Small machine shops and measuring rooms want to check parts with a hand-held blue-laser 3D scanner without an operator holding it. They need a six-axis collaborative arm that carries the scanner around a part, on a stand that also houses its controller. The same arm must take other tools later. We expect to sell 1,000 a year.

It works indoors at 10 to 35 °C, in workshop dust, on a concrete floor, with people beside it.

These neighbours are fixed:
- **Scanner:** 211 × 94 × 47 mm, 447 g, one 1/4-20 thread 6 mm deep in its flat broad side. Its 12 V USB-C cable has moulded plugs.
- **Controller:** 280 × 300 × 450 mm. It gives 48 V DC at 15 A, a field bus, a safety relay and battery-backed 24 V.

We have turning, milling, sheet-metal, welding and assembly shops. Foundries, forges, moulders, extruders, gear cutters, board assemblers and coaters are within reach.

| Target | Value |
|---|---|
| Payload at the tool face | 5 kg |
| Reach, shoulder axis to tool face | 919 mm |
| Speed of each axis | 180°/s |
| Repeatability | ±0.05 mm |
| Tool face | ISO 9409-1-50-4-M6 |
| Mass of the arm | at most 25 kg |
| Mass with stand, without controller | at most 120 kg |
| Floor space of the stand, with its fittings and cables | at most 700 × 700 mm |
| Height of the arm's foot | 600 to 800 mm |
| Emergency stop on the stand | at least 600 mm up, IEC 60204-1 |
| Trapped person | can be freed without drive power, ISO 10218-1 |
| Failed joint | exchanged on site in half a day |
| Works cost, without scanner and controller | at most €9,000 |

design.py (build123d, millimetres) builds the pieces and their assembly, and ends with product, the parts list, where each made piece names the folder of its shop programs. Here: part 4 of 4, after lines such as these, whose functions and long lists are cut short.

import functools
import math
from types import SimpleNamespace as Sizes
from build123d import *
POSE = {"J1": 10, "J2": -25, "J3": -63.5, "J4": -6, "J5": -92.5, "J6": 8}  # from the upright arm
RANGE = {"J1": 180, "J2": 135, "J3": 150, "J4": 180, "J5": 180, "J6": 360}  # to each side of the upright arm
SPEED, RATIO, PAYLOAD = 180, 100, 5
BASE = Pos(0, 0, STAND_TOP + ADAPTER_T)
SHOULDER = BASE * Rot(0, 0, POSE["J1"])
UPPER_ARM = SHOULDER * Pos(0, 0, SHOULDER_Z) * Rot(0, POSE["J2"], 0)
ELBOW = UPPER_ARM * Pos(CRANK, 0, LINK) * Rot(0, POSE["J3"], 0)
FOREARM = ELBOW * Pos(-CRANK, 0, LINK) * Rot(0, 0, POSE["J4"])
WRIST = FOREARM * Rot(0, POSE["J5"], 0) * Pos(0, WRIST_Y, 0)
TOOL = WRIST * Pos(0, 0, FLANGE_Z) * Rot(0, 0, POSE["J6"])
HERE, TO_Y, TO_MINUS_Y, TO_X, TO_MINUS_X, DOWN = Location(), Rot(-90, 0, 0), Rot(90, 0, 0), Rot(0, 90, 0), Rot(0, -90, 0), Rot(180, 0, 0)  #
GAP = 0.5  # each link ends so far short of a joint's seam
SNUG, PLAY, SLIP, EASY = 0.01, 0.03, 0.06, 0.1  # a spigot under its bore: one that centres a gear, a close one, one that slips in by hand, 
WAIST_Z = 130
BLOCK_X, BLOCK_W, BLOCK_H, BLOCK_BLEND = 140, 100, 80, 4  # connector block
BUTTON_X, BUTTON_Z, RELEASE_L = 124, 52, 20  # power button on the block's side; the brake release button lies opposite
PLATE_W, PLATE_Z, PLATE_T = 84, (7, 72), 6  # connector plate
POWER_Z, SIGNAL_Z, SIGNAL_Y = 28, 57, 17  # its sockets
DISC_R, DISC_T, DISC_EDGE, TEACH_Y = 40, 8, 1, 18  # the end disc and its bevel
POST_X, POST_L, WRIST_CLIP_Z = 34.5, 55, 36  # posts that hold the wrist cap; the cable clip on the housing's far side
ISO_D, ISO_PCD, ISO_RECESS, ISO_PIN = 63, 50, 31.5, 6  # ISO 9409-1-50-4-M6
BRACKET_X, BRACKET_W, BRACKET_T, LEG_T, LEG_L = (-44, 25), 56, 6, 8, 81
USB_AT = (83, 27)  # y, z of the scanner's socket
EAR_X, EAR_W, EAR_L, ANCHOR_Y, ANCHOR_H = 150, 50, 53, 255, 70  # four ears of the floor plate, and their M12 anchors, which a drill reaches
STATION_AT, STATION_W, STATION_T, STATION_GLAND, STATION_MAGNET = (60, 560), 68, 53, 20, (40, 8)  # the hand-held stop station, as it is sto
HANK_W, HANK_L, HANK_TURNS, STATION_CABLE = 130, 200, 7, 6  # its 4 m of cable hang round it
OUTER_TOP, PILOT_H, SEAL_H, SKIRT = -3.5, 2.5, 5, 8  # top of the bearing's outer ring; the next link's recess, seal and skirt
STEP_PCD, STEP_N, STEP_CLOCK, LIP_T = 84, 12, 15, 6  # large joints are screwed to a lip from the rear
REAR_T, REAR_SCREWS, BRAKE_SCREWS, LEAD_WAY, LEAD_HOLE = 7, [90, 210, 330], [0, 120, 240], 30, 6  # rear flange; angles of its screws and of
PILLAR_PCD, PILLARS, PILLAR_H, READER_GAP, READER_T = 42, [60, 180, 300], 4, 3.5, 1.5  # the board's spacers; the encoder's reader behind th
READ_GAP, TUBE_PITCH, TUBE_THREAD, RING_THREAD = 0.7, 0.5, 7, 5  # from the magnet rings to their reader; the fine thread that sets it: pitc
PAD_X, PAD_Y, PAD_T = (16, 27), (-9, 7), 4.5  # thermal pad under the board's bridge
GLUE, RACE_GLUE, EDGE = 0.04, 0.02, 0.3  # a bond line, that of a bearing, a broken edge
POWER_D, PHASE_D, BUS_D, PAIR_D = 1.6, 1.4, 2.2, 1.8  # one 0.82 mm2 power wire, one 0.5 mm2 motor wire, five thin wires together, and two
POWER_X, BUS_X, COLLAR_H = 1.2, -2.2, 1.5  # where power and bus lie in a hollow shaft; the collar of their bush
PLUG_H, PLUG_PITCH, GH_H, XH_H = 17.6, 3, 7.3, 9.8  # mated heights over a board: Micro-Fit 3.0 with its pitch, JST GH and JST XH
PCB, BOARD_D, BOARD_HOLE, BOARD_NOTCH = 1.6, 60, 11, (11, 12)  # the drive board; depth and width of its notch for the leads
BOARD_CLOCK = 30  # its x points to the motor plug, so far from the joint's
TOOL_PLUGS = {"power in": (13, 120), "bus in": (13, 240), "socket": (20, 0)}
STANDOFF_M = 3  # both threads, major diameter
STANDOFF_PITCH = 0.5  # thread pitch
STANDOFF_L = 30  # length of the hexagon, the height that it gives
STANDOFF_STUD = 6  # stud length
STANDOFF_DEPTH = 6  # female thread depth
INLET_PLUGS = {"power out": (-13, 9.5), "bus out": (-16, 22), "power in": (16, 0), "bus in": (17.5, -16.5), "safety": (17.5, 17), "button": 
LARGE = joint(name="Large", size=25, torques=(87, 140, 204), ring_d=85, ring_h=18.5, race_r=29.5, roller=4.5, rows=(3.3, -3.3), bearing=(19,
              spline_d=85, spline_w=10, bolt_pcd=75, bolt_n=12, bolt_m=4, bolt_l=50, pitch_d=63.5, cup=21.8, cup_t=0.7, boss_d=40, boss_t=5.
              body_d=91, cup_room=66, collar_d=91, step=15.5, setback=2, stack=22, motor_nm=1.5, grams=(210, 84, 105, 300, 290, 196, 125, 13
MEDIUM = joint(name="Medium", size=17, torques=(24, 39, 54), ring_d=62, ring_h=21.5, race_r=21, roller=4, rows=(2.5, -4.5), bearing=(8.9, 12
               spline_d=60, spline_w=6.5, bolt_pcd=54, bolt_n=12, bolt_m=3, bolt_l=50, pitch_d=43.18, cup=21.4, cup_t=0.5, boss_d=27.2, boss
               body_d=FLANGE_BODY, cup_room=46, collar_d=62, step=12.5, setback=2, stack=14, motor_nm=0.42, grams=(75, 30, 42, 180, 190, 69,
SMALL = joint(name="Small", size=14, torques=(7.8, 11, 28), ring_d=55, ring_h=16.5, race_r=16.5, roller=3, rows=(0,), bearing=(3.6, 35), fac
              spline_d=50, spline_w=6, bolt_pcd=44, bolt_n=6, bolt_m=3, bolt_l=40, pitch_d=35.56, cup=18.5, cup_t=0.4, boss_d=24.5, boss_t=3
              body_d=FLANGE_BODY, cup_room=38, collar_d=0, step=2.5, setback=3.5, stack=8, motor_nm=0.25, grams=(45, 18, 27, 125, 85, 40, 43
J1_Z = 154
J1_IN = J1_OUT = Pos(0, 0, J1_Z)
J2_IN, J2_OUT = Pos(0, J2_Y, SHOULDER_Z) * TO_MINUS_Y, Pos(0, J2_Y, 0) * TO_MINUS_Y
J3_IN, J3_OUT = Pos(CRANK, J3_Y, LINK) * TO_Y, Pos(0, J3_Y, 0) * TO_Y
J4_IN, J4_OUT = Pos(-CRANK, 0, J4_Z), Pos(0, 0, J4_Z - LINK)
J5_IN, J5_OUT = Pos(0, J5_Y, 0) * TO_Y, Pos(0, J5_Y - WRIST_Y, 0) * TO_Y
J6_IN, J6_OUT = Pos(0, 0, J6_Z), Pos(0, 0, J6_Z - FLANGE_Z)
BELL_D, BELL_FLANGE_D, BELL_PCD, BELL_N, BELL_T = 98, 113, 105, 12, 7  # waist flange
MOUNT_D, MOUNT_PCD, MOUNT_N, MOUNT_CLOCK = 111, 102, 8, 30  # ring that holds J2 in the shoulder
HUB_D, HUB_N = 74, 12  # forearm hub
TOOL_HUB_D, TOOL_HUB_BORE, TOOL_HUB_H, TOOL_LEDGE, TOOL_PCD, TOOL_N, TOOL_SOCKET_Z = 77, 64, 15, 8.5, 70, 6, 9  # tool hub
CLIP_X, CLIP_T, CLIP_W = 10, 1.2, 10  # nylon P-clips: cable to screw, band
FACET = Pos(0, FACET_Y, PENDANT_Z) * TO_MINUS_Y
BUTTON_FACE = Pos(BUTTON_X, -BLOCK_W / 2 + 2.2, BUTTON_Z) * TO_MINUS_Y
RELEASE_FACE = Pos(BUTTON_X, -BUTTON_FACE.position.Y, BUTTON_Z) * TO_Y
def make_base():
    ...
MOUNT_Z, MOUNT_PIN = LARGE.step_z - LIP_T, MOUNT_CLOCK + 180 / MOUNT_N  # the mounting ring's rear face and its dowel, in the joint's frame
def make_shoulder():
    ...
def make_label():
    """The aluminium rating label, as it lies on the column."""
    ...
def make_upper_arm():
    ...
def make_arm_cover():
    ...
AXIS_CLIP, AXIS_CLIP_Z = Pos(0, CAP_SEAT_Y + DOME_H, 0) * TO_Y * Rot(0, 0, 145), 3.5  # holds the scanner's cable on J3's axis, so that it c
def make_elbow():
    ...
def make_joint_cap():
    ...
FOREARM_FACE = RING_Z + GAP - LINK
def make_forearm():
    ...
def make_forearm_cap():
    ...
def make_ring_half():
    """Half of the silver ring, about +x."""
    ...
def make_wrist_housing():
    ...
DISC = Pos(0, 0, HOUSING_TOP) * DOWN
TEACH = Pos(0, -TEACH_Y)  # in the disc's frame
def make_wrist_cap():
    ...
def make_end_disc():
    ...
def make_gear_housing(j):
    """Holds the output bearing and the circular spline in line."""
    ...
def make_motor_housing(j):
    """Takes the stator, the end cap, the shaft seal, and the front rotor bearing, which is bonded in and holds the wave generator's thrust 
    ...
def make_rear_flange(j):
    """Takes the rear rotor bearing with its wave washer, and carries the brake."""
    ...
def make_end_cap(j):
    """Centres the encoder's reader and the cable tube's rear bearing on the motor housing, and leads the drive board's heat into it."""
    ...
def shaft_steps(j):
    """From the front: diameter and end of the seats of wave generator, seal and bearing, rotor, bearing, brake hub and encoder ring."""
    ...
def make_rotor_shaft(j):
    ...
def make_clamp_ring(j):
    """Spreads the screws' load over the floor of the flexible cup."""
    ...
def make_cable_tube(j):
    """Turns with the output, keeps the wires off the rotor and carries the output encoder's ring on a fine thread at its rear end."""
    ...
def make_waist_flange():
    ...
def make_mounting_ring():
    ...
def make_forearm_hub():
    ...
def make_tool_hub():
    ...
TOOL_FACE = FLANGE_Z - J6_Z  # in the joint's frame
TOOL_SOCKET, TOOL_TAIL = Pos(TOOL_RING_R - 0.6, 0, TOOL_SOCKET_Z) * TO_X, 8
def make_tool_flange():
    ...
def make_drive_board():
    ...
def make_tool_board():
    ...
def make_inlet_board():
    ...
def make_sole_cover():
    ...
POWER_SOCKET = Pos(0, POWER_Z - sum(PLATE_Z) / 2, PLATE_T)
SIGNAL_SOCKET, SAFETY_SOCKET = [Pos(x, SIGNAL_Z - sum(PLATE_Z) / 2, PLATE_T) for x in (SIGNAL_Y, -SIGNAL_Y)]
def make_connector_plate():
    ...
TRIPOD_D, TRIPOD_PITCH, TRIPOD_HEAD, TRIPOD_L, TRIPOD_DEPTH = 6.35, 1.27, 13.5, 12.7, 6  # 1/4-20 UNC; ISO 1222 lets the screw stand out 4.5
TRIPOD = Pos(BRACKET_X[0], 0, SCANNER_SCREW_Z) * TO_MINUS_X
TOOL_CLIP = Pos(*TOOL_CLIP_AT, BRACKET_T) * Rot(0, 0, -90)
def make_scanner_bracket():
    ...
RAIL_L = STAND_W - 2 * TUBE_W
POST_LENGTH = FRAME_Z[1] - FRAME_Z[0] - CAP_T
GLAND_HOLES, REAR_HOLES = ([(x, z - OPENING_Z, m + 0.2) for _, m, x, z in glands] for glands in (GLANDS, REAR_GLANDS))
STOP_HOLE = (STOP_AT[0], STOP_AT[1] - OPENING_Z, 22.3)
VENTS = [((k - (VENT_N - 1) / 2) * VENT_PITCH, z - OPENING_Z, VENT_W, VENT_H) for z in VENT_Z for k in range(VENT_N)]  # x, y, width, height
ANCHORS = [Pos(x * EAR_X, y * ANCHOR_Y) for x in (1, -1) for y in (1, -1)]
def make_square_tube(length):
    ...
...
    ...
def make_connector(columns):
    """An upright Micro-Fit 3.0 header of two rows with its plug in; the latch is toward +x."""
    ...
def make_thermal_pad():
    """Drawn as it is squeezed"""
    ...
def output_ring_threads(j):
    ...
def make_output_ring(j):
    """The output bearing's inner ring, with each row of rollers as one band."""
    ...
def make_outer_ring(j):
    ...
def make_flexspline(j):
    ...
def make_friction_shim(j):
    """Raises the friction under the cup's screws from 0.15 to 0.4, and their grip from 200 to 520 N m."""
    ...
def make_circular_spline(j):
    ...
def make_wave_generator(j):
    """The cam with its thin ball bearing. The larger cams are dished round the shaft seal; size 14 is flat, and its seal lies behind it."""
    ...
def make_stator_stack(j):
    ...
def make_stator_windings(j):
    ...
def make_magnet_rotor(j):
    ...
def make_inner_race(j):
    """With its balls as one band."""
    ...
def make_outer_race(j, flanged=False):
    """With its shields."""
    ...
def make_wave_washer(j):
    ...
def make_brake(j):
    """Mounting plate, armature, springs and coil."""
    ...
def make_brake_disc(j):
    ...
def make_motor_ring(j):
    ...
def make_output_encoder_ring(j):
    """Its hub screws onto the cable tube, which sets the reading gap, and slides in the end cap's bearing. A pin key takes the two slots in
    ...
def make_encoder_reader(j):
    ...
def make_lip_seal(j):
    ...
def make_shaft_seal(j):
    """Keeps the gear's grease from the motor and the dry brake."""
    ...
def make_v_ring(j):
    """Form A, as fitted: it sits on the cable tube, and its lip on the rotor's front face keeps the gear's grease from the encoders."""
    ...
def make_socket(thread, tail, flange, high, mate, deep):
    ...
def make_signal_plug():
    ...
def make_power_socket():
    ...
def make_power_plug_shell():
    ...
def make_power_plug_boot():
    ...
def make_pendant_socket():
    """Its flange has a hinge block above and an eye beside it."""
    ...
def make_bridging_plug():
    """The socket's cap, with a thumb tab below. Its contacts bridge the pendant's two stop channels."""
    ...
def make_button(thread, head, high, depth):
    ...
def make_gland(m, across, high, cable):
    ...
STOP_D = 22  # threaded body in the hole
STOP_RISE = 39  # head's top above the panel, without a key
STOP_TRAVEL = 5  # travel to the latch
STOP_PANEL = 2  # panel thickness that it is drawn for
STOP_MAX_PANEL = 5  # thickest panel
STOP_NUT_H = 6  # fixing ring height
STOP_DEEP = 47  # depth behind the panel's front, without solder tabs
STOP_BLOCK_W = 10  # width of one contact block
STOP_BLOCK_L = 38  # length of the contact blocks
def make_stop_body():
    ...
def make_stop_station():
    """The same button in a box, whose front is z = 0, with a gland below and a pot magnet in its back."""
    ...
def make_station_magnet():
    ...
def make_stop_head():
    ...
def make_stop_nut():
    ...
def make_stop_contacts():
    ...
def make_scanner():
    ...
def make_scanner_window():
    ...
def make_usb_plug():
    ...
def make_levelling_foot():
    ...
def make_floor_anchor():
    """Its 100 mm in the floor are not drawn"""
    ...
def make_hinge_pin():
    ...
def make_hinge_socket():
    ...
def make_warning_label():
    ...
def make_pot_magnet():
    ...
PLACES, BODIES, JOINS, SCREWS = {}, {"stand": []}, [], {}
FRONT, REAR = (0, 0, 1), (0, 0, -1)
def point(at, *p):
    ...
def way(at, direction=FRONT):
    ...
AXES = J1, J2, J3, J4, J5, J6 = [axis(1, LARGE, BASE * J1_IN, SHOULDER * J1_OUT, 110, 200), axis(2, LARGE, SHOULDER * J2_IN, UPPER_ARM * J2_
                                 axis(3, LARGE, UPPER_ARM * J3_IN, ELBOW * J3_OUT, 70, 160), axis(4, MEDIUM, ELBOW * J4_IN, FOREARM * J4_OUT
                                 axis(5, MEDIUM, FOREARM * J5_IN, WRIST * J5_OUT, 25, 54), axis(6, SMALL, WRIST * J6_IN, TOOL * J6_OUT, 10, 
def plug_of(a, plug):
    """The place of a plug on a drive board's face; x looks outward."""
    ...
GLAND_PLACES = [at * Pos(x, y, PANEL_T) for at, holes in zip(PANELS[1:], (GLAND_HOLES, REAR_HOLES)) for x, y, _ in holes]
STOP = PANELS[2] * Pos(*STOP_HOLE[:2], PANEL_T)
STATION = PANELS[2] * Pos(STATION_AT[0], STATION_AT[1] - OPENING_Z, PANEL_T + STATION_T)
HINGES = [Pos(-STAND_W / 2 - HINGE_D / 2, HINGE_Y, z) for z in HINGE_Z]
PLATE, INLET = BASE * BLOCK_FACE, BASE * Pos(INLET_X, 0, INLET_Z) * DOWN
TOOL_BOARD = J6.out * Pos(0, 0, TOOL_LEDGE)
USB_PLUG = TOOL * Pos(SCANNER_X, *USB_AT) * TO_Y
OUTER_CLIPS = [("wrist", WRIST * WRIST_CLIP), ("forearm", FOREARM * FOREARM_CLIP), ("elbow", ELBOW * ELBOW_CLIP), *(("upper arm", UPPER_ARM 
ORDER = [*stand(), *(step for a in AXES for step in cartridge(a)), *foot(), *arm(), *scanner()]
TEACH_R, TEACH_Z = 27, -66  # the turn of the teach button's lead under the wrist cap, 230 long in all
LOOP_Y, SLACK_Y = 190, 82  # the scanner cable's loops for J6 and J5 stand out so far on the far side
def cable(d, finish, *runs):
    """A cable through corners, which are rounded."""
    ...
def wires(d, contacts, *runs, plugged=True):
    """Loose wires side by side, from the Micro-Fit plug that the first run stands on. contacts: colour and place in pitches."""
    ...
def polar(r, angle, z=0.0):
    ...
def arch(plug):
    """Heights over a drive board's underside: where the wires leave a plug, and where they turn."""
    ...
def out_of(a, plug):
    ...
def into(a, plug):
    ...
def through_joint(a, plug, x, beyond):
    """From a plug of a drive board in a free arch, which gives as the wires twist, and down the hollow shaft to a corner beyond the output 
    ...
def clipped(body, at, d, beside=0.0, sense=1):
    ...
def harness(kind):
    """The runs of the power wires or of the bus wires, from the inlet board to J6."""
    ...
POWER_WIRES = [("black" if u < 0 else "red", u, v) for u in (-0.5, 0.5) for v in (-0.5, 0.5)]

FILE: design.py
def leads(a):
    """Motor, brake and encoder of one joint, through the notches in its end cap and its board."""
    j, notch = a.j, a.board * Rot(0, 0, -LEAD_WAY - BOARD_CLOCK)
    phases, x, coder = [("orange", u - (j.phase_wires - 1) / 2, v) for u in range(j.phase_wires) for v in (-1, 0, 1)], j.brake_pcd / 2, j.reader_d / 2 - 0.4
    yield from wires(PHASE_D, phases, out_of(a, "motor"), (a.on, notch, (20, 0, arch("motor")[1]), (x, 0, 0), (x, 0, j.board_z - j.stack_z + j.stack + j.coil)), plugged=False)
    yield cable(1.2, "blue rubber", (a.on, notch, (coder + 4, 4.4, j.board_z - j.coder_z), (coder + 4, 4.4, arch("brake")[1])), into(a, "brake"))
    level = j.board_z - j.reader_z + READER_T / 2
    yield cable(2, "grey rubber", (a.on, notch, (coder, -4.2, level), (coder + 6.7, -4.2, level), (coder + 6.7, -4.2, PCB), (23, -5.5, arch("encoder")[1])), into(a, "encoder"))


def inlet_leads():
    """From the sockets and the buttons in the foot, and up into the inlet board's plugs."""
    def up(plug, below, *before, beside=0.0, top=GH_H):
        x, y = INLET_PLUGS[plug]
        return "stand", INLET, *((u, v + beside, below) for u, v in (*before, (x, y))), (x, y + beside, PCB + top)

    for y, finish in ((2.5, "red rubber"), (-2.5, "black rubber")):
        yield cable(2.6, finish, ("stand", PLATE * POWER_SOCKET, (y, 0, -16), (y, 0, -28)), up("power in", 34, (38, 0), beside=-y, top=12))
    for plug, socket in (("bus in", SIGNAL_SOCKET), ("safety", SAFETY_SOCKET)):
        yield cable(3, "green rubber", ("stand", PLATE * socket, (0, 0, -15), (0, 0, -27)), up(plug, 20, (38, -socket.position.X)))
    for plug, face, tail, top in (("button", BUTTON_FACE, 14, GH_H), ("release", RELEASE_FACE, RELEASE_L, XH_H)):
        for side, finish in ((1, "red rubber"), (-1, "black rubber")):
            y = INLET_PLUGS[plug][1]
            yield cable(1.2, finish, ("stand", BASE * face, (side, 0, -tail), (side, 0, -tail - 5 - 0.7 * side), (-12, 0, -tail - 5 - 0.7 * side)), up(plug, 15, (32, y), beside=-math.copysign(0.7, y) * side, top=top))
    yield cable(3, "grey rubber", ("stand", BASE * FACET, (0, 0, -14), (0, 0, -32)), up("pendant", 24))


def tool_leads():
    """Through J6 to the tool board; the teach button; and the tool socket's wires, which are long enough to be plugged in before the flange goes on."""
    for plug, x, finish, end in (("tool", POWER_X, "red rubber", "power in"), ("bus out", BUS_X, "green rubber", "bus in")):
        yield cable(PAIR_D, finish, *through_joint(J6, plug, x, TOOL_LEDGE + 3.6), ("tool", TOOL_BOARD, polar(*TOOL_PLUGS[end], 3.6)))
    x, y, z = (WRIST.inverse() * plug_of(J6, "teach")).position
    turn = [polar(TEACH_R, 140 + 45 * k, TEACH_Z + max(0, 6 - 3 * k)) for k in range(8)]
    yield cable(1.4, "grey rubber", ("wrist", WRIST * DISC * TEACH, (0, 0, DISC_T - 17), (0, 0, DISC_T - 21.5)), ("wrist", WRIST, *turn, polar(TEACH_R, 140, TEACH_Z), (x, y, TEACH_Z), (x, y, z - GH_H)))
    tail, level = TOOL_SOCKET.position.X - TOOL_TAIL, TOOL_SOCKET_Z - TOOL_LEDGE
    yield cable(1, "grey rubber", ("tool", TOOL_BOARD, (tail, 0, level), (tail - 3.4, 0, level), *(polar(30.8, -angle, level + angle / 20) for angle in (15, 35, 55, 70)), polar(23, -70, 5.3), polar(26, -40, 5.3), (28.5, -7, 5), (28.5, 0, 3.6), (*polar(*TOOL_PLUGS["socket"])[:2], 3.6)))


def outer_cables():
    """The cables that show: to the controller in the stand, and the scanner's own."""
    def gland(k, d):
        return "stand", GLAND_PLACES[k], (0, 0, 27 + 4 * d), (0, 0, -8)

    for u, v in ((1, 1), (1, -1), (-1, 1), (-1, -1)):
        x, y = u * STOP_BLOCK_W / 2, v * STOP_BLOCK_L / 2
        yield cable(1.4, "yellow rubber", ("stand", STOP, (x, y - 6 * v, 8 - STOP_DEEP), (x, y + 8 * v, 8 - STOP_DEEP), (x, y + 8 * v, -70 - 3 * u)), ("stand", GLAND_PLACES[2], (u, v, -30), (u, v, -8)))
    yield cable(11, "#d9a520 rubber", ("stand", BASE, (BLOCK_X + PLATE_T + 99, 0, POWER_Z), (279, 0, POWER_Z), (277, 25, -80), (270, 70, -170)), gland(0, 11))
    for k, y in enumerate((-SIGNAL_Y, SIGNAL_Y)):
        yield cable(6, "black rubber", ("stand", BASE, (BLOCK_X + PLATE_T + 51, y, SIGNAL_Z), (212, y, SIGNAL_Z), (240, 32 + y / 2, 36), (262 - 3 * k, 60 + 35 * k, -8)), gland(1 + k, 6))
    top, pitch = (STATION_W + STATION_CABLE) / 2, STATION_CABLE + 0.3
    corners = [(-HANK_W / 2, top - HANK_L), (-HANK_W / 2, top), (HANK_W / 2, top), (HANK_W / 2, top - HANK_L)]
    hank = [(x, y, pitch * (k + 3) / 4 - STATION_T, 30) for k, (x, y) in enumerate(corners * HANK_TURNS)]
    yield cable(STATION_CABLE, "yellow rubber", ("stand", STATION, (0, -STATION_W / 2 - STATION_GLAND, -STATION_T / 2), (0, -90, -STATION_T / 2), (10, top - HANK_L, hank[0][2], 30), *hank, (-30, top - HANK_L, 0, 30)), gland(6, STATION_CABLE))
    wrist, forearm, elbow, high, low, column, foot = OUTER_CLIPS
    x, y, z = point(TOOL_CLIP, -CLIP_X, 0, 2 + CLIP_T)
    yield cable(4, "black rubber", ("tool", USB_PLUG, (0, 0, 26), (0, 0, 45)), ("tool", TOOL, (x + 20, USB_AT[0] + 45, z), (x + 20, y, z), (x - 20, y, z), (x - 20, y + 14, z), (x - 20, LOOP_Y, z - 3, 25)),
                ("wrist", WRIST, (-30, LOOP_Y, 55, 25), (-CLIP_X - 3, 66, 60)), ("wrist", wrist[1], *((-CLIP_X, along, 2 + CLIP_T) for along in (-26, 14))),
                ("wrist", WRIST, (-12, SLACK_Y, -14), (-33, 41, -42), (-69, 5, -77, 62)), ("forearm", FOREARM, (30, 76, -128)), clipped(*forearm, 4),
                ("forearm", FOREARM, (-10, 46.5, -196), (-10, 118, -176, 30)), ("elbow", ELBOW, (-60, 118, 148, 30), (-60, 48.2, 176)), clipped(*elbow, 4), ("elbow", ELBOW, (-52, 56, 75)), ("elbow", ELBOW * AXIS_CLIP, (0, 34, AXIS_CLIP_Z), (0, -34, AXIS_CLIP_Z)),
                ("upper arm", UPPER_ARM, (80, 104, 372, 25), (10, 58, 335, 30), (-6, -45, 312)), clipped(*high, 4), clipped(*low, 4),
                ("upper arm", UPPER_ARM, (5, -42, 78), (58, -15, 50)), ("shoulder", SHOULDER, (64, 5, 390), (75, 12, 345), (71, 16, 306), (44, 46, 283), (-10, 58, 278)), clipped(*column, 4), ("shoulder", SHOULDER, (10, 62, 200), (88, 214, 142, 38)),
                ("stand", BASE, (10, 112, 84)), clipped(*foot, 4), ("stand", BASE, (-10, 135, -2), (40, 252, -2), (235, 245, -90)), gland(3, 4))


# ---------------------------------------------------------------- the product
BLACK, SILVER, FRAME_BLACK, PALE = "#1f2226 paint", "#b9bdc3 paint", "#141414 paint", "#c6cbd1 paint"
CAST, ALLOY, STEEL, SHEET, PLASTIC = "aluminium A356", "aluminium 6061-T6", "mild steel S235", "steel DC01", "PC-ABS"  # the castings are heat treated to T6 before they are machined
SIZES, DRIVES = (LARGE, MEDIUM, SMALL), (LARGE, MEDIUM)


def made(material, finish, *names, **more):
    return {name: {"folder": name.lower().replace(" ", "_"), "material": material, "finish": finish, **more} for name in names}


def bought(what, material, finish, grams, *threads, **more):
    return {"bought": what, "material": material, "finish": finish, "grams": grams, **({"threads": list(threads)} if threads else {}), **more}


def thread(d, pitch, start, end, male=True, at=HERE):
    return {"male": male, "d": d, "pitch": pitch, "from": point(at, 0, 0, start), "to": point(at, 0, 0, end)}


def threads_of(holes):
    return [thread(h.d, h.pitch, 0, -h.depth, False, place) for h in holes if h.thread for place in h.places]


def units(j):
    """What is bought for one size of joint."""
    nominal, lasting, peak = j.torques
    gear = f"strain wave reducer, {'high-torque ' * (j is LARGE)}cup component set {j.size}, {RATIO} to 1, large bore, {nominal:g} N m at 2000 rpm, {lasting:g} N m continuous, {peak:g} N m peak"
    bearing = f"{'crossed' if len(j.rows) == 1 else 'double-row angular contact'} roller bearing {j.tube_d} x {j.ring_d} x {j.ring_h:g}, bolted, for strain wave size {j.size}, sealed, {j.bearing[0]:g} kN, {j.bearing[1]:g} N m tilting"
    motor = f"frameless motor {j.stator_d} x {j.stack}, 48 V, {j.motor_nm:g} N m, {SPEED * RATIO // 6} rpm"
    spline, cup, cam, inner, outer, stack, windings, rotor = j.grams
    # The gear's teeth are left off and its cam is drawn round; the bearing's rollers are bands on the inner ring
    return {f"{j.name} circular spline": bought(gear, "ductile iron", "blackened steel", spline), f"{j.name} flexspline": bought(gear, "alloy steel", "bright steel", cup),
            f"{j.name} wave generator": bought(gear, "bearing steel", "bright steel", cam), f"{j.name} output ring": bought(bearing, "bearing steel", "bright steel", inner, *threads_of(output_ring_threads(j))),
            f"{j.name} bearing outer ring": bought(bearing, "bearing steel", "bright steel", outer), f"{j.name} motor stator": bought(motor, "electrical steel", "blackened steel", stack),
            f"{j.name} motor windings": bought(motor, "copper", "copper", windings), f"{j.name} motor rotor": bought(motor, "steel with NdFeB magnets", "nickel", rotor),
            f"{j.name} lip seal": bought(f"rotary lip seal {j.ring_d} x {j.ring_d + 6} x {SEAL_H}, NBR", "rubber NBR", "black rubber", round(j.ring_d / 25, 1)),
            f"{j.name} cable bush": bought(f"rubber cable bush {j.tube_d + 3} x {j.tube_d + 6} x {j.web}", "rubber NBR", "black rubber", round(j.tube_d / 16, 1))}


def drive_units(j, ball, steady, washer, grams):
    """What is bought for one size of motor."""
    brake, coder = f"hollow spring brake {j.brake_d}, {j.brake_nm:g} N m, 24 V 6 W", f"dual absolute magnetic encoder, bore {j.tube_d}, 19 bit, with a turn counter that needs no battery, 5 V"
    # The balls are one band with the inner ring, the wave washer and the V-ring's lip are drawn as they sit, and the brake is drawn released
    return {f"{j.drive} rotor bearing inner": bought(ball, "bearing steel", "bright steel", grams[0]), f"{j.drive} rotor bearing outer": bought(ball, "bearing steel", "bright steel", grams[1]),
            f"{j.drive} tube bearing inner": bought(steady, "bearing steel", "bright steel", grams[5]), f"{j.drive} tube bearing outer": bought(steady, "bearing steel", "bright steel", grams[6]),
            f"{j.drive} shaft seal": bought(f"rotary lip seal {j.ball_d} x {j.seal_d} x {j.seal_w}, FKM", "rubber FKM", "brown rubber", j.seal_w ** 2 / 6),
            f"{j.drive} wave washer": bought(washer, "spring steel", "bright steel", grams[2], flexible=True),
            f"{j.drive} brake": bought(brake, "steel", "zinc steel", grams[3]), f"{j.drive} brake disc": bought(brake, "steel with friction lining", "blackened steel", grams[4]),
            f"{j.drive} motor encoder ring": bought(coder, "stainless steel with magnet ring", "stainless steel", 8),
            f"{j.drive} output encoder ring": bought(coder, "stainless steel with magnet ring", "blackened steel", j.tube_d / 3, thread(j.tube_d, TUBE_PITCH, RING_THREAD, 0, False, Pos(0, 0, j.tube_z[0] - j.reader_z))),
            f"{j.drive} encoder reader": bought(coder, "FR4", "blue plastic", 6), f"{j.drive} V-ring": bought(f"V-ring seal V-{j.tube_d}A, NBR", "rubber NBR", "black rubber", j.tube_d / 20)}


def fit(d, z, size, at=HERE, **more):
    """The band of a round face, on its size as drawn."""
    return {"at": point(at, *polar(d / 2, 7, z)), "size": size, **more}


def banded(face, register, *features):
    """A piece's bands; its datums are the face that it seats on and its register."""
    return {"general": "ISO 2768-mK", "datums": [face, register["at"]], "features": [register, *features]}


def joint_bands(j):
    """The fits that centre the gear, the stator and both rotor bearings, and the joint in its link."""
    rim = j.spline_d / 2 - 0.8
    body = [] if j is LARGE else [fit(j.body_d - PLAY, j.flange_z - 4, "h7")]
    barrel = [fit(j.barrel_d - PLAY, j.step_z - 3, "h7")] if j is LARGE else []
    return {f"{j.name} gear housing": banded([rim, 0, j.seat_z], fit(j.spline_d, j.spline_z, "H6"), fit(j.ring_d, j.race_z + 1, "H7", position=0.025), *body),
            f"{j.name} motor housing": banded([rim, 0, j.spline_z], fit(j.spline_d - SNUG, j.spline_z - 1.5, "js6"), fit(j.ball_od + RACE_GLUE, j.front_z - 2, "JS7", position=0.025),
                                              fit(j.stator_d, j.stack_z - 4, "H7", position=0.03), fit(j.brake_d, j.rear_z - 3, "H7", position=0.02), *barrel)}


def drive_bands(j):
    """Their mates, and the depth of the end cap, which sets the reader."""
    rim, seats = j.brake_d / 2, shaft_steps(j)
    return {f"{j.drive} rear flange": banded([rim - 1, 0, j.rear_z], fit(j.brake_d - PLAY, j.rear_z - 3, "h7"), fit(j.ball_od, j.spring_z + 2, "H7", position=0.02)),
            f"{j.drive} end cap": banded([rim - 1, 0, j.coder_z], fit(j.brake_d - SLIP, j.coder_z - 2, "h7"), fit(j.steady.ball_od + RACE_GLUE, j.end_z + 2, "JS7", position=0.02),
                                         {"at": [0, j.reader_d / 2 - 2, j.reader_z - READER_T], "place": 0.05}),
            f"{j.drive} rotor shaft": banded([j.ball_d / 2 + 0.6, 0, seats[1][1]], *(fit(seats[k][0], seats[k][1] + 2, "js5") for k in (1, 0, 6, 7)))}


def link_bands():
    """The seats of the joints in the links, and the spigots between links."""
    def on_output(j, at=HERE):
        return point(at, j.face_d / 2 - 1, 0, 0), fit(j.face_d + PLAY, -PILOT_H / 2, "H7", at), fit(j.ring_d + 6, -SEAL_H, "H8", at)

    def on_lip(at=HERE):
        return point(at, LARGE.barrel_d / 2 + 1, 0, LARGE.step_z), fit(LARGE.barrel_d, LARGE.step_z - LIP_T / 2, "H7", at)

    def flange_seat(j, at):
        return fit(j.body_d, j.flange_z - 4, "H7", at)

    return {"Base": banded(*on_lip(J1_IN)), "Mounting ring": banded(*on_lip(), fit(MOUNT_D - EASY, MOUNT_Z + LIP_T / 2, "h8")),
            "Shoulder": banded([BELL_D / 2 + 1, 0, WAIST_Z + GAP], fit(BELL_D, J1_Z - 10, "H8"), fit(MOUNT_D, MOUNT_Z + LIP_T / 2, "H9", J2_IN)),
            "Upper arm": banded(*on_output(LARGE, J2_OUT), on_lip(J3_IN)[1]), "Elbow": banded(*on_output(LARGE, J3_OUT), flange_seat(MEDIUM, J4_IN)),
            "Forearm": banded([HUB_D / 2 + 2, 0, FOREARM_FACE], fit(HUB_D, FOREARM_FACE + 2, "H7"), flange_seat(MEDIUM, J5_IN)), "Wrist housing": banded(*on_output(MEDIUM, J5_OUT), flange_seat(SMALL, J6_IN)),
            "Waist flange": banded(*on_output(LARGE), fit(BELL_D - PLAY, -10, "h7")), "Forearm hub": banded(*on_output(MEDIUM), fit(HUB_D - PLAY, -2, "h7")),
            "Tool hub": banded(*on_output(SMALL), fit(TOOL_HUB_D - SLIP, 0, "h7")),
            "Tool flange": banded([TOOL_HUB_D / 2 - 1, 0, TOOL_HUB_H], fit(TOOL_HUB_D, 0, "H7"), fit(ISO_RECESS, TOOL_FACE - 3, "H7"), fit(ISO_D, TOOL_FACE - 3, "h8"))}


HINGE, POWER_PLUG, METRO = "steel weld-on lift-off hinge, 10 across, 40 long", "circular cable plug M23, 6 pins, 28 A", "blue-laser 3D scanner 211 x 94 x 47, 12 V 3 A, USB-C"
STOP_BUTTON = "emergency stop button 22 mm, 40 mm head, twist release, 2 NC"
STOP_STATION = "hand-held emergency stop station 68 x 68 x 53, 40 mm head, twist release, 2 NC, with a pot magnet of 100 N in its back"
M12 = [("Signal", 8, 2), ("Safety", 12, 1.5)]  # poles, amperes
PIECES = {
    **made(CAST, BLACK, "Base", "Shoulder", "Upper arm", "Elbow", "Forearm", "Wrist housing"), **made(PLASTIC, BLACK, "Arm cover", "Joint cap"), **made(PLASTIC, SILVER, "Forearm cap", "Wrist cap"),
    **made(ALLOY, "aluminium", *(f"{j.name} {part} housing" for j in SIZES for part in ("gear", "motor")), *(f"{j.drive} {part}" for j in DRIVES for part in ("rear flange", "end cap")),
           "Waist flange", "Mounting ring", "Forearm hub", "Tool hub", "Tool flange", "End disc", "Top plate"),
    **made("alloy steel 42CrMo4", "bright steel", *(f"{j.drive} rotor shaft" for j in DRIVES)),
    **{name: entry for j in DRIVES for name, entry in made("stainless steel 304", "stainless steel", f"{j.drive} cable tube", threads=[thread(j.tube_d, TUBE_PITCH, 0, TUBE_THREAD)]).items()},
    **made("structural steel S355", "blackened steel", *(f"{j.name} clamp ring" for j in SIZES)), **made("aluminium 5052-H32", "aluminium", "Ring half", "Sole cover"),
    **made(ALLOY, "#c9a877 paint", "Connector plate"), **made("aluminium 6063-T6", "#18191b paint", "Scanner bracket"), **made("FR4", "green plastic", "Drive board", "Tool board", "Inlet board"),
    **made(STEEL, FRAME_BLACK, "Floor plate", "Post", "Rail", "Post cap", "Panel strip", "Door"), **made(SHEET, PALE, "Panel", "Gland panel", "Rear panel"), **made(STEEL, "zinc steel", "Adapter plate"),
    **{name: entry for j in SIZES for name, entry in units(j).items()},
    **drive_units(LARGE, "thin section ball bearing 6806, 30 x 42 x 7, 4.5 kN", "flanged thin section ball bearing F6704, 20 x 27 x 4, 1 kN", "wave spring washer for bearing 6004, 41.6 x 35 x 0.5, 75 N", (8, 18, 1.6, 230, 24, 2.6, 3.4)),
    **drive_units(MEDIUM, "thin section ball bearing 6803, 17 x 26 x 5, 2.6 kN", "flanged thin section ball bearing F6701, 12 x 18 x 4, 0.9 kN", "wave spring washer for bearing 6000, 25.6 x 21.4 x 0.3, 40 N", (3, 5, 0.4, 110, 12, 1.3, 1.8)),
    **SCREWS, **{f"Dowel {size}": {"bought": f"ISO2338 {size}"} for size in ("2x8", "3x10", "6x12")}, "Foot washer": {"bought": "ISO7089 M8"}, "Foot nut": {"bought": "ISO4035 M10"},
    "Floor anchor": bought("bonded anchor stud M12 for concrete, 70 above the floor, 10 kN", "steel", "zinc steel", 55, thread(12, 1.75, 0, ANCHOR_H)), "Anchor nut": {"bought": "ISO4032 M12"}, "Anchor washer": {"bought": "ISO7089 M12"},
    "Friction shim": bought("diamond-coated friction shim for strain wave size 25, 0.1 thick", "spring steel", "nickel", 0.5),
    "Board spacer": bought(f"round spacer 2.7 x 5 x {PILLAR_H}, brass", "brass", "brass", 0.4), "Thermal pad": bought(f"self-adhesive thermal gap pad {PAD_X[1] - PAD_X[0]} x {PAD_Y[1] - PAD_Y[0]} x {PAD_T}, 6 W/mK", "silicone", "grey rubber", 3),
    **{name: bought(f"Micro-Fit 3.0 upright header with its crimp plug, {poles} poles, 600 V, 8.5 A a contact", "PA6", "black plastic", poles / 2) for name, poles in (("Power connector", 4), ("Motor connector", 6))},
    "Cap post": bought("male-female hexagon standoff M4 x 55 + 8, 6 across flats, steel", "free-cutting steel", "zinc steel", 13, thread(4, 0.7, 0, -8), thread(4, 0.7, POST_L, POST_L - 10, False)),
    "Inlet standoff": bought(f"male-female hexagon standoff M3 x {STANDOFF_L} + {STANDOFF_STUD}, 5.5 across flats, brass", "brass", "brass", 6.68,
                             thread(STANDOFF_M, STANDOFF_PITCH, -1.5 * STANDOFF_PITCH, -STANDOFF_STUD), thread(STANDOFF_M, STANDOFF_PITCH, STANDOFF_L, STANDOFF_L - STANDOFF_DEPTH, False)),
    **{f"Cable clip {d}": bought(f"nylon P-clip {d} mm, 10 wide, M4, black", "PA6", "black plastic", 0.6, flexible=True) for d in (4, 7)},
    "Adhesive clip": bought("self-adhesive nylon cable clip 4 mm, 19 x 19, black", "PA6", "black plastic", 0.8),
    "Board grommet": bought("open rubber grommet 8 x 11 x 1.6", "rubber NBR", "black rubber", 0.3), "Lead sleeve": bought("nylon sleeve 6 x 4.8 x 7", "PA6", "white plastic", 0.1),
    "Rating label": bought("self-adhesive aluminium rating label 105 x 42", "aluminium", "aluminium", 4),
    "Warning label": bought("self-adhesive aluminium warning label 120 x 60, yellow, printed: do not run the arm before the stand is anchored", "aluminium", "#f2c200 paint", 8),
    "Power socket": bought("circular connector M23, 6 pins, panel, 28 A", "brass, nickel plated", "nickel", 55, thread(20, 1.5, 0, -16), thread(23, 1, 3, 15)),
    "Power plug": bought(POWER_PLUG, "brass, nickel plated", "nickel", 70, thread(23, 1, 4, 15, False)), "Power plug boot": bought(POWER_PLUG, "TPU", "black plastic", 25),
    **{f"{kind} socket": bought(f"M12 panel socket, {poles} poles, screw-in M16, 30 V {amps} A", "brass, nickel plated", "nickel", 21, thread(16, 1.5, 0, -15), thread(12, 1, 4, -5, False)) for kind, poles, amps in M12},
    **{f"{kind} plug": bought(f"circular cable plug M12 A, {poles} pins, straight, shielded, 30 V, {amps} A", "zinc, nickel plated", "#55595e paint", 24, thread(12, 1, 0, -8.5)) for kind, poles, amps in M12},
    "Tool socket": bought("M8 panel socket, 4 poles, screw-in M10, 30 V 3 A", "brass, nickel plated", "nickel", 6, thread(10, 0.75, 0, -TOOL_TAIL)),
    "Pendant socket": bought("push-pull circular connector M22, 12 pins, panel, 30 V, 2 A", "PA6", "#2c2f33 plastic", 12, thread(22, 1, 0, -14)),
    "Bridging plug": bought("sealed push-pull shorting plug, 12 pins, pins 1-2 and 3-4 bridged, 30 V, 2 A", "PA6", "#2c2f33 plastic", 10),
    "Brake release button": bought("flush panel push button 19 mm, momentary, 1 NO, 24 V 5 A", "stainless steel 304", "stainless steel", 22, thread(19, 1, 0, 4 - RELEASE_L)),
    "Power button": bought("piezo panel button 19 mm, momentary, 24 V 0.2 A", "stainless steel 304", "stainless steel", 18, thread(19, 1, 0, -10)),
    "Teach button": bought("piezo panel button 12 mm, momentary, 24 V 0.2 A", "stainless steel 304", "stainless steel", 6, thread(12, 0.75, 0, -12)),
    "Stop button": bought(STOP_BUTTON, "PA6", "yellow plastic", 14, thread(STOP_D, 1.5, -STOP_MAX_PANEL - STOP_NUT_H - 2, -0.5)), "Stop button head": bought(STOP_BUTTON, "PA6", "red plastic", 14),
    "Stop button nut": bought(STOP_BUTTON, "PA6", "grey plastic", 4, thread(STOP_D, 1.5, -STOP_PANEL - STOP_NUT_H, -STOP_PANEL, False)), "Stop button contacts": bought(STOP_BUTTON, "PA6", "grey plastic", 28),
    "Stop station": bought(STOP_STATION, "PA6", "yellow plastic", 135), "Stop station magnet": bought(STOP_STATION, "steel with ferrite magnet", "zinc steel", 55), "Stop station head": bought(STOP_STATION, "PA6", "red plastic", 14),
    "Scanner": bought(METRO, "magnesium and plastics", "#1b1d20 plastic", 435, thread(TRIPOD_D, TRIPOD_PITCH, -LEG_T, -LEG_T - TRIPOD_DEPTH, False, TRIPOD)), "Scanner window": bought(METRO, "glass", "clear", 12),
    "USB plug": bought("USB-C plug, moulded on its cable, 12 V 3 A", "TPE", "black plastic", 4),
    "Tripod screw": bought("countersunk socket screw 1/4-20 x 1/2", "steel", "blackened steel", 3.8, thread(TRIPOD_D, TRIPOD_PITCH, (TRIPOD_D - TRIPOD_HEAD) / 2, -TRIPOD_L)),
    "Levelling foot": bought("levelling foot M10 x 50, base 50, 350 kg", "zinc steel", "zinc steel", 57, thread(10, 1.5, 0, 50)),
    "Hinge pin": bought(HINGE, STEEL, FRAME_BLACK, 14), "Hinge socket": bought(HINGE, STEEL, FRAME_BLACK, 9),
    "Door magnet": bought("pot magnet 13 x 6 with M5 stud, 10 N", "steel with ferrite magnet", "zinc steel", 6, thread(5, 0.8, 0, -8)),
    **{f"Cable gland M{m}": bought(f"black nylon gland M{m} x 1.5 for cable {span} mm", "PA6", "black plastic", grams, thread(m, 1.5, 0, -8)) for m, span, grams in ((12, "3.5 to 7", 4), (20, "7 to 13", 13))},
    "Split gland M16": bought("split nylon gland M16 x 1.5 for a 4 mm cable with its plugs on", "PA6", "black plastic", 10, thread(16, 1.5, 0, -8)),
    **{f"Gland nut M{m}": bought(f"nylon locknut M{m} x 1.5", "PA6", "black plastic", m / 10, thread(m, 1.5, 0, 5, False)) for m in (12, 16, 20)}}


def copies(name, piece):
    return [place * piece for place in PLACES[name]]


if __name__ == "__main__":
    assembly = Compound(children=[
        *copies("Base", make_base()),  # Base
        *copies("Shoulder", make_shoulder()),  # Shoulder
        *copies("Upper arm", make_upper_arm()),  # Upper arm
        *copies("Elbow", make_elbow()),  # Elbow
        *copies("Forearm", make_forearm()),  # Forearm
        *copies("Wrist housing", make_wrist_housing()),  # Wrist housing
        *copies("Arm cover", make_arm_cover()),  # Arm cover
        *copies("Joint cap", make_joint_cap()),  # Joint cap
        *copies("Forearm cap", make_forearm_cap()),  # Forearm cap
        *copies("Wrist cap", make_wrist_cap()),  # Wrist cap
        *copies("Large gear housing", make_gear_housing(LARGE)),  # Large gear housing
        *copies("Large motor housing", make_motor_housing(LARGE)),  # Large motor housing
        *copies("Medium gear housing", make_gear_housing(MEDIUM)),  # Medium gear housing
        *copies("Medium motor housing", make_motor_housing(MEDIUM)),  # Medium motor housing
        *copies("Small gear housing", make_gear_housing(SMALL)),  # Small gear housing
        *copies("Small motor housing", make_motor_housing(SMALL)),  # Small motor housing
        *copies("Large rear flange", make_rear_flange(LARGE)),  # Large rear flange
        *copies("Wrist rear flange", make_rear_flange(MEDIUM)),  # Wrist rear flange
        *copies("Large end cap", make_end_cap(LARGE)),  # Large end cap
        *copies("Wrist end cap", make_end_cap(MEDIUM)),  # Wrist end cap
        *copies("Waist flange", make_waist_flange()),  # Waist flange
        *copies("Mounting ring", make_mounting_ring()),  # Mounting ring
        *copies("Forearm hub", make_forearm_hub()),  # Forearm hub
        *copies("Tool hub", make_tool_hub()),  # Tool hub
        *copies("Tool flange", make_tool_flange()),  # Tool flange
        *copies("End disc", make_end_disc()),  # End disc
        *copies("Top plate", make_top_plate()),  # Top plate
        *copies("Large rotor shaft", make_rotor_shaft(LARGE)),  # Large rotor shaft
        *copies("Wrist rotor shaft", make_rotor_shaft(MEDIUM)),  # Wrist rotor shaft
        *copies("Large cable tube", make_cable_tube(LARGE)),  # Large cable tube
        *copies("Wrist cable tube", make_cable_tube(MEDIUM)),  # Wrist cable tube
        *copies("Large clamp ring", make_clamp_ring(LARGE)),  # Large clamp ring
        *copies("Medium clamp ring", make_clamp_ring(MEDIUM)),  # Medium clamp ring
        *copies("Small clamp ring", make_clamp_ring(SMALL)),  # Small clamp ring
        *copies("Ring half", make_ring_half()),  # Ring half
        *copies("Sole cover", make_sole_cover()),  # Sole cover
        *copies("Connector plate", make_connector_plate()),  # Connector plate
        *copies("Scanner bracket", make_scanner_bracket()),  # Scanner bracket
        *copies("Drive board", make_drive_board()),  # Drive board
        *copies("Tool board", make_tool_board()),  # Tool board
        *copies("Inlet board", make_inlet_board()),  # Inlet board
        *copies("Floor plate", make_floor_plate()),  # Floor plate
        *copies("Post", make_square_tube(POST_LENGTH)),  # Post
        *copies("Rail", make_square_tube(RAIL_L)),  # Rail

        *copies("Post cap", make_post_cap()),  # Post cap
        *copies("Panel strip", make_panel_strip()),  # Panel strip
        *copies("Door", make_door()),  # Door
        *copies("Panel", make_panel()),  # Panel
        *copies("Gland panel", make_panel(GLAND_HOLES)),  # Gland panel
        *copies("Rear panel", make_panel([*REAR_HOLES, STOP_HOLE], VENTS)),  # Rear panel
        *copies("Adapter plate", make_adapter_plate()),  # Adapter plate
        *copies("Large circular spline", make_circular_spline(LARGE)),  # Large circular spline
        *copies("Large flexspline", make_flexspline(LARGE)),  # Large flexspline
        *copies("Friction shim", make_friction_shim(LARGE)),  # Friction shim
        *copies("Large wave generator", make_wave_generator(LARGE)),  # Large wave generator
        *copies("Large output ring", make_output_ring(LARGE)),  # Large output ring
        *copies("Large bearing outer ring", make_outer_ring(LARGE)),  # Large bearing outer ring
        *copies("Large motor stator", make_stator_stack(LARGE)),  # Large motor stator
        *copies("Large motor windings", make_stator_windings(LARGE)),  # Large motor windings
        *copies("Large motor rotor", make_magnet_rotor(LARGE)),  # Large motor rotor
        *copies("Large lip seal", make_lip_seal(LARGE)),  # Large lip seal
        *copies("Large cable bush", make_cable_bush(LARGE)),  # Large cable bush
        *copies("Medium circular spline", make_circular_spline(MEDIUM)),  # Medium circular spline
        *copies("Medium flexspline", make_flexspline(MEDIUM)),  # Medium flexspline
        *copies("Medium wave generator", make_wave_generator(MEDIUM)),  # Medium wave generator
        *copies("Medium output ring", make_output_ring(MEDIUM)),  # Medium output ring
        *copies("Medium bearing outer ring", make_outer_ring(MEDIUM)),  # Medium bearing outer ring
        *copies("Medium motor stator", make_stator_stack(MEDIUM)),  # Medium motor stator
        *copies("Medium motor windings", make_stator_windings(MEDIUM)),  # Medium motor windings
        *copies("Medium motor rotor", make_magnet_rotor(MEDIUM)),  # Medium motor rotor
        *copies("Medium lip seal", make_lip_seal(MEDIUM)),  # Medium lip seal
        *copies("Medium cable bush", make_cable_bush(MEDIUM)),  # Medium cable bush
        *copies("Small circular spline", make_circular_spline(SMALL)),  # Small circular spline
        *copies("Small flexspline", make_flexspline(SMALL)),  # Small flexspline
        *copies("Small wave generator", make_wave_generator(SMALL)),  # Small wave generator
        *copies("Small output ring", make_output_ring(SMALL)),  # Small output ring
        *copies("Small bearing outer ring", make_outer_ring(SMALL)),  # Small bearing outer ring
        *copies("Small motor stator", make_stator_stack(SMALL)),  # Small motor stator
        *copies("Small motor windings", make_stator_windings(SMALL)),  # Small motor windings
        *copies("Small motor rotor", make_magnet_rotor(SMALL)),  # Small motor rotor
        *copies("Small lip seal", make_lip_seal(SMALL)),  # Small lip seal
        *copies("Small cable bush", make_cable_bush(SMALL)),  # Small cable bush
        *copies("Large rotor bearing inner", make_inner_race(LARGE)),  # Large rotor bearing inner
        *copies("Large rotor bearing outer", make_outer_race(LARGE)),  # Large rotor bearing outer
        *copies("Large wave washer", make_wave_washer(LARGE)),  # Large wave washer
        *copies("Large brake", make_brake(LARGE)),  # Large brake
        *copies("Large brake disc", make_brake_disc(LARGE)),  # Large brake disc
        *copies("Large motor encoder ring", make_motor_ring(LARGE)),  # Large motor encoder ring
        *copies("Large output encoder ring", make_output_encoder_ring(LARGE)),  # Large output encoder ring
        *copies("Large encoder reader", make_encoder_reader(LARGE)),  # Large encoder reader
        *copies("Large V-ring", make_v_ring(LARGE)),  # Large V-ring
        *copies("Large shaft seal", make_shaft_seal(LARGE)),  # Large shaft seal
        *copies("Large tube bearing inner", make_inner_race(LARGE.steady)),  # Large tube bearing inner
        *copies("Large tube bearing outer", make_outer_race(LARGE.steady, True)),  # Large tube bearing outer
        *copies("Wrist rotor bearing inner", make_inner_race(MEDIUM)),  # Wrist rotor bearing inner
        *copies("Wrist rotor bearing outer", make_outer_race(MEDIUM)),  # Wrist rotor bearing outer
        *copies("Wrist wave washer", make_wave_washer(MEDIUM)),  # Wrist wave washer
        *copies("Wrist brake", make_brake(MEDIUM)),  # Wrist brake
        *copies("Wrist brake disc", make_brake_disc(MEDIUM)),  # Wrist brake disc
        *copies("Wrist motor encoder ring", make_motor_ring(MEDIUM)),  # Wrist motor encoder ring
        *copies("Wrist output encoder ring", make_output_encoder_ring(MEDIUM)),  # Wrist output encoder ring
        *copies("Wrist encoder reader", make_encoder_reader(MEDIUM)),  # Wrist encoder reader
        *copies("Wrist V-ring", make_v_ring(MEDIUM)),  # Wrist V-ring
        *copies("Wrist shaft seal", make_shaft_seal(MEDIUM)),  # Wrist shaft seal
        *copies("Wrist tube bearing inner", make_inner_race(MEDIUM.steady)),  # Wrist tube bearing inner
        *copies("Wrist tube bearing outer", make_outer_race(MEDIUM.steady, True)),  # Wrist tube bearing outer
        *copies("Button screw M5x8", make_button_screw(5, 8)),  # Button screw M5x8
        *copies("Countersunk screw M10x20", make_sunk_screw(10, 20)),  # Countersunk screw M10x20
        *copies("Countersunk screw M6x20", make_sunk_screw(6, 20)),  # Countersunk screw M6x20
        *copies("Cap screw M6x16", make_cap_screw(6, 16)),  # Cap screw M6x16
        *copies("Countersunk screw M2.5x8", make_sunk_screw(2.5, 8)),  # Countersunk screw M2.5x8
        *copies("Cap screw M3x25", make_cap_screw(3, 25)),  # Cap screw M3x25
        *copies("Cap screw M3x22", make_cap_screw(3, 22)),  # Cap screw M3x22
        *copies("Cap screw M2.5x5", make_cap_screw(2.5, 5)),  # Cap screw M2.5x5
        *copies("Cap screw M2x5", make_cap_screw(2, 5)),  # Cap screw M2x5
        *copies("Cap screw M2.5x10", make_cap_screw(2.5, 10)),  # Cap screw M2.5x10
        *copies("Cap screw M4x50", make_cap_screw(4, 50)),  # Cap screw M4x50
        *copies("Cap screw M5x12", make_cap_screw(5, 12)),  # Cap screw M5x12
        *copies("Cap screw M3x50", make_cap_screw(3, 50)),  # Cap screw M3x50
        *copies("Cap screw M4x12", make_cap_screw(4, 12)),  # Cap screw M4x12
        *copies("Cap screw M3x40", make_cap_screw(3, 40)),  # Cap screw M3x40
        *copies("Cap screw M5x16", make_cap_screw(5, 16)),  # Cap screw M5x16
        *copies("Cap screw M4x14", make_cap_screw(4, 14)),  # Cap screw M4x14
        *copies("Cap screw M3x6", make_cap_screw(3, 6)),  # Cap screw M3x6
        *copies("Countersunk screw M4x12", make_sunk_screw(4, 12)),  # Countersunk screw M4x12
        *copies("Countersunk screw M3x8", make_sunk_screw(3, 8)),  # Countersunk screw M3x8
        *copies("Cap screw M8x18", make_cap_screw(8, 18)),  # Cap screw M8x18
        *copies("Cap screw M3x12", make_cap_screw(3, 12)),  # Cap screw M3x12
        *copies("Countersunk screw M3x10", make_sunk_screw(3, 10)),  # Countersunk screw M3x10
        *copies("Cap screw M3x10", make_cap_screw(3, 10)),  # Cap screw M3x10
        *copies("Cap screw M2.5x6", make_cap_screw(2.5, 6)),  # Cap screw M2.5x6
        *copies("Cap screw M3x8", make_cap_screw(3, 8)),  # Cap screw M3x8
        *copies("Button screw M4x8", make_button_screw(4, 8)),  # Button screw M4x8
        *copies("Button screw M3x8", make_button_screw(3, 8)),  # Button screw M3x8
        *copies("Button screw M2.5x6", make_button_screw(2.5, 6)),  # Button screw M2.5x6
        *copies("Cap screw M6x14", make_cap_screw(6, 14)),  # Cap screw M6x14
        *copies("Dowel 2x8", make_dowel(2, 8)),  # Dowel 2x8
        *copies("Dowel 3x10", make_dowel(3, 10)),  # Dowel 3x10
        *copies("Dowel 6x12", make_dowel(6, 12)),  # Dowel 6x12
        *copies("Foot washer", make_washer(8.4, 16, 1.6)),  # Foot washer
        *copies("Foot nut", make_nut(10, 16, 5)),  # Foot nut
        *copies("Floor anchor", make_floor_anchor()),  # Floor anchor
        *copies("Anchor nut", make_nut(12, 18, 10.8)),  # Anchor nut
        *copies("Anchor washer", make_washer(13, 24, 2.5)),  # Anchor washer
        *copies("Board spacer", make_washer(2.7, 5, PILLAR_H)),  # Board spacer
        *copies("Thermal pad", make_thermal_pad()),  # Thermal pad
        *copies("Power connector", make_connector(2)),  # Power connector
        *copies("Motor connector", make_connector(3)),  # Motor connector
        *copies("Cap post", make_standoff(4, POST_L, 6, 8)),  # Cap post
        *copies("Inlet standoff", make_inlet_standoff()),  # Inlet standoff
        *copies("Cable clip 4", make_p_clip(4)),  # Cable clip 4
        *copies("Cable clip 7", make_p_clip(7)),  # Cable clip 7
        *copies("Adhesive clip", make_adhesive_clip()),  # Adhesive clip
        *copies("Board grommet", make_board_grommet()),  # Board grommet
        *copies("Lead sleeve", make_lead_sleeve()),  # Lead sleeve
        *copies("Rating label", make_label()),  # Rating label
        *copies("Warning label", make_warning_label()),  # Warning label
        *copies("Power socket", make_power_socket()),  # Power socket
        *copies("Power plug", make_power_plug_shell()),  # Power plug
        *copies("Power plug boot", make_power_plug_boot()),  # Power plug boot
        *copies("Signal socket", make_socket(16, 15, 20, 4, 12, 9)),  # Signal socket
        *copies("Signal plug", make_signal_plug()),  # Signal plug
        *copies("Safety socket", make_socket(16, 15, 20, 4, 12, 9)),  # Safety socket
        *copies("Safety plug", make_signal_plug()),  # Safety plug
        *copies("Tool socket", make_socket(10, TOOL_TAIL, 13, 3, 8, 7)),  # Tool socket
        *copies("Pendant socket", make_pendant_socket()),  # Pendant socket
        *copies("Bridging plug", make_bridging_plug()),  # Bridging plug
        *copies("Brake release button", make_button(19, 22, 2, RELEASE_L)),  # Brake release button
        *copies("Power button", make_button(19, 22, 2, 14)),  # Power button
        *copies("Teach button", make_button(12, 14, 1.5, 16)),  # Teach button
        *copies("Stop button", make_stop_body()),  # Stop button
        *copies("Stop button head", make_stop_head()),  # Stop button head
        *copies("Stop button nut", make_stop_nut()),  # Stop button nut
        *copies("Stop button contacts", make_stop_contacts()),  # Stop button contacts
        *copies("Stop station", make_stop_station()),  # Stop station
        *copies("Stop station magnet", make_station_magnet()),  # Stop station magnet
        *copies("Stop station head", make_stop_head()),  # Stop station head
        *copies("Scanner", make_scanner()),  # Scanner
        *copies("Scanner window", make_scanner_window()),  # Scanner window
        *copies("USB plug", make_usb_plug()),  # USB plug
        *copies("Tripod screw", make_sunk_screw(TRIPOD_D, TRIPOD_L, TRIPOD_HEAD)),  # Tripod screw
        *copies("Levelling foot", make_levelling_foot()),  # Levelling foot
        *copies("Hinge pin", make_hinge_pin()),  # Hinge pin
        *copies("Hinge socket", make_hinge_socket()),  # Hinge socket
        *copies("Door magnet", make_pot_magnet()),  # Door magnet
        *copies("Cable gland M12", make_gland(12, 15, 21, 6.2)),  # Cable gland M12
        *copies("Cable gland M20", make_gland(20, 25, 27, 11.2)),  # Cable gland M20
        *copies("Split gland M16", make_gland(16, 20, 24, 4.2)),  # Split gland M16
        *copies("Gland nut M12", make_nut(12, 18, 5)),  # Gland nut M12
        *copies("Gland nut M16", make_nut(16, 22, 5)),  # Gland nut M16
        *copies("Gland nut M20", make_nut(20, 26, 5)),  # Gland nut M20
    ])

    product = {
        "name": "collaborative robot arm with 3D scanner",
        "yearly": 1000,
        "pieces": PIECES,  # the covers and caps close on a dispensed silicone bead, which is not drawn
        "bodies": BODIES,
        "joins": JOINS,
        # The controller keeps the links clear of each other, of the stand and of the supply cable. The scanner's cable is clipped to every link and has slack for every range:
        #   335 across J5, which takes 305 at most, and 355 across J6, which takes 332 at most.
        "joints": [*({"name": a.name, "type": "hinge", "on": a.on, "moves": a.moves, "at": point(a.at, 0, 0, 0), "axis": way(a.at, REAR if a is J2 else FRONT),
                      "range": [-RANGE[a.name] - POSE[a.name], RANGE[a.name] - POSE[a.name]]} for a in AXES),
                   *({"name": a.rotor, "type": "hinge", "on": a.on, "moves": a.rotor, "at": point(a.at, 0, 0, a.j.stack_z), "axis": way(a.at, REAR if a is J2 else FRONT)} for a in AXES),
                   {"name": "door", "type": "hinge", "on": "stand", "moves": "door", "at": point(HINGES[0], 0, 0, 0), "axis": [0, 0, 1], "range": [0, 208], "lifts_off": True, "holds_by": ["Door magnet-1", "Door-1"]},
                   *({"name": name, "type": "slide", "on": "stand", "moves": name, "at": point(at, 0, 0, STOP_RISE), "axis": way(at, REAR), "range": [0, STOP_TRAVEL]} for name, at in (("stop button", STOP), ("stop station", STATION)))],
        "stands": False,
        "mounted": [f"Floor anchor-{k + 1}" for k in range(len(ANCHORS))],
        "couples": [{"follows": a.rotor, "drive": a.name, "ratio": -RATIO, "between": a.cam + a.cup, "unit": True} for a in AXES],
        # Rated: at most the motor's lasting torque times the ratio and the gear's efficiency, 0.75 for the large size and 0.6 for the others. Peak: within the gear's limit. J3's drive is set lower than J2's.
        "drives": [{"joint": a.name, "by": a.stator + a.magnets, "rated": a.rated, "peak": a.peak, "speed": SPEED, "brake": True} for a in AXES],
        "tools": [{"on": "Tool flange-1", "at": point(TOOL, 0, 0, 0), "payload_kg": PAYLOAD}],
        # Rails: 48 V, 15 A and 30 A for a second, from the controller in the stand, whose 15 A breaker is behind the door and whose chopper takes the braking energy; by the yellow cable to the inlet board (surge diode,
        #   capacitors), then from drive board to drive board by two red and two black 0.82 mm2 wires for 150 C, 7.5 A each. Each drive board makes 12 V, 5 V and 3.3 V for its logic and encoder, and has a 1 A fuse
        #   ahead of its thin wires: the brake's, and on J6 the tool board's. The tool board makes 24 V 0.5 A for the tool socket.
        # Each motor: its board's three half bridges, by the orange wires. Each brake: two switches in series on that board, one pulsed to 24 V, by the blue lead; it closes without power.
        # Each encoder: that board's serial input, by the grey lead. The teach button: its own socket on J6's board. Bus: CAN, the two torque-off lines and the release line, by the green wires.
        # Stop circuit: two channels run in series through the stand's stop button, by the yellow leads, the stop station, and the pendant or its bridging plug, by the inlet board and the safety socket, to the controller's
        #   safety relay. In use the station lies at the operator's place, outside the arm's reach, or in his free hand. The arm is ramped down, and the relay opens the two 12 V torque-off lines. Either one takes the
        #   supply from every gate driver and opens every brake's second switch, without firmware. The 48 V, the chopper and the encoders stay connected.
        # Brake release, to ISO 10218-1: the controller's battery-backed 24 V come by two pins of the signal socket, and return by the power cable. While the release button is held they feed the rail, through a
        #   charging resistor that a transistor then bridges and a diode, and the release line, which closes the brakes' second switches; the gate drivers stay dead.
        #   A board then lifts its brake while its two encoders show a push by hand, and drops it above 10 degrees a second.
        # The power button passes the inlet board to the signal socket. The pendant socket has two stop and two enabling channels, a data pair, and 24 V behind a fuse.
        # Earth: nothing in the arm is over 48 V; its metal is bonded to the controller's earth by the M23 socket's shell and earth pin.
        # Scanner: 12 V 3 A and data from the stand, by its own black cable, clipped along the far side of the links.
        # Thin wires that run together are drawn as one, and the GH and XH plugs are left off. The controller is left out, with its mains and data leads, so the outer cables end inside the stand's glands
        "cables": [*(wire for runs in harness("power") for wire in wires(POWER_D, POWER_WIRES, *runs)), *(cable(BUS_D, "green rubber", *runs) for runs in harness("bus")),
                   *(lead for a in AXES for lead in leads(a)), *inlet_leads(), *tool_leads(), *outer_cables()],
        # The wires through a joint are single, finely stranded and gripped nowhere in it, so that each takes the twist by itself. They are threaded on the bench before their crimped contacts go into their plugs, and stay
        #   with the joint; those plugs pass the next link's bush. J6's spare power outlet has an empty plug. J4's board comes out on its spare wire, the others lie behind a cover.
        "order": ORDER,
        "tolerances": {name: bands for some in (*map(joint_bands, SIZES), *map(drive_bands, DRIVES), link_bands()) for name, bands in some.items()},
        "show": [{"move": {"J1": 35, "J2": 15, "J3": -55, "J4": -25, "J5": 45, "J6": 68}, "seconds": 1.3}, {"move": {"J1": 105, "J2": -10, "J3": -10, "J4": 0, "J5": 20, "J6": 0}, "seconds": 1.2},
                 {"move": {"J1": -78, "J2": -25, "J3": 20, "J4": 30, "J5": -15, "J6": -25}, "seconds": 2.3}, {"move": {a.name: 0 for a in AXES}, "seconds": 1.4}],
        "spec": {"grams": 102000, "volts": 48, "watts": 250, "mates": [["Tool flange-1", "PCD 50"]]},  # the mass is an estimate: arm 21 kg, scanner and bracket 0.6 kg, stand 80 kg
    }
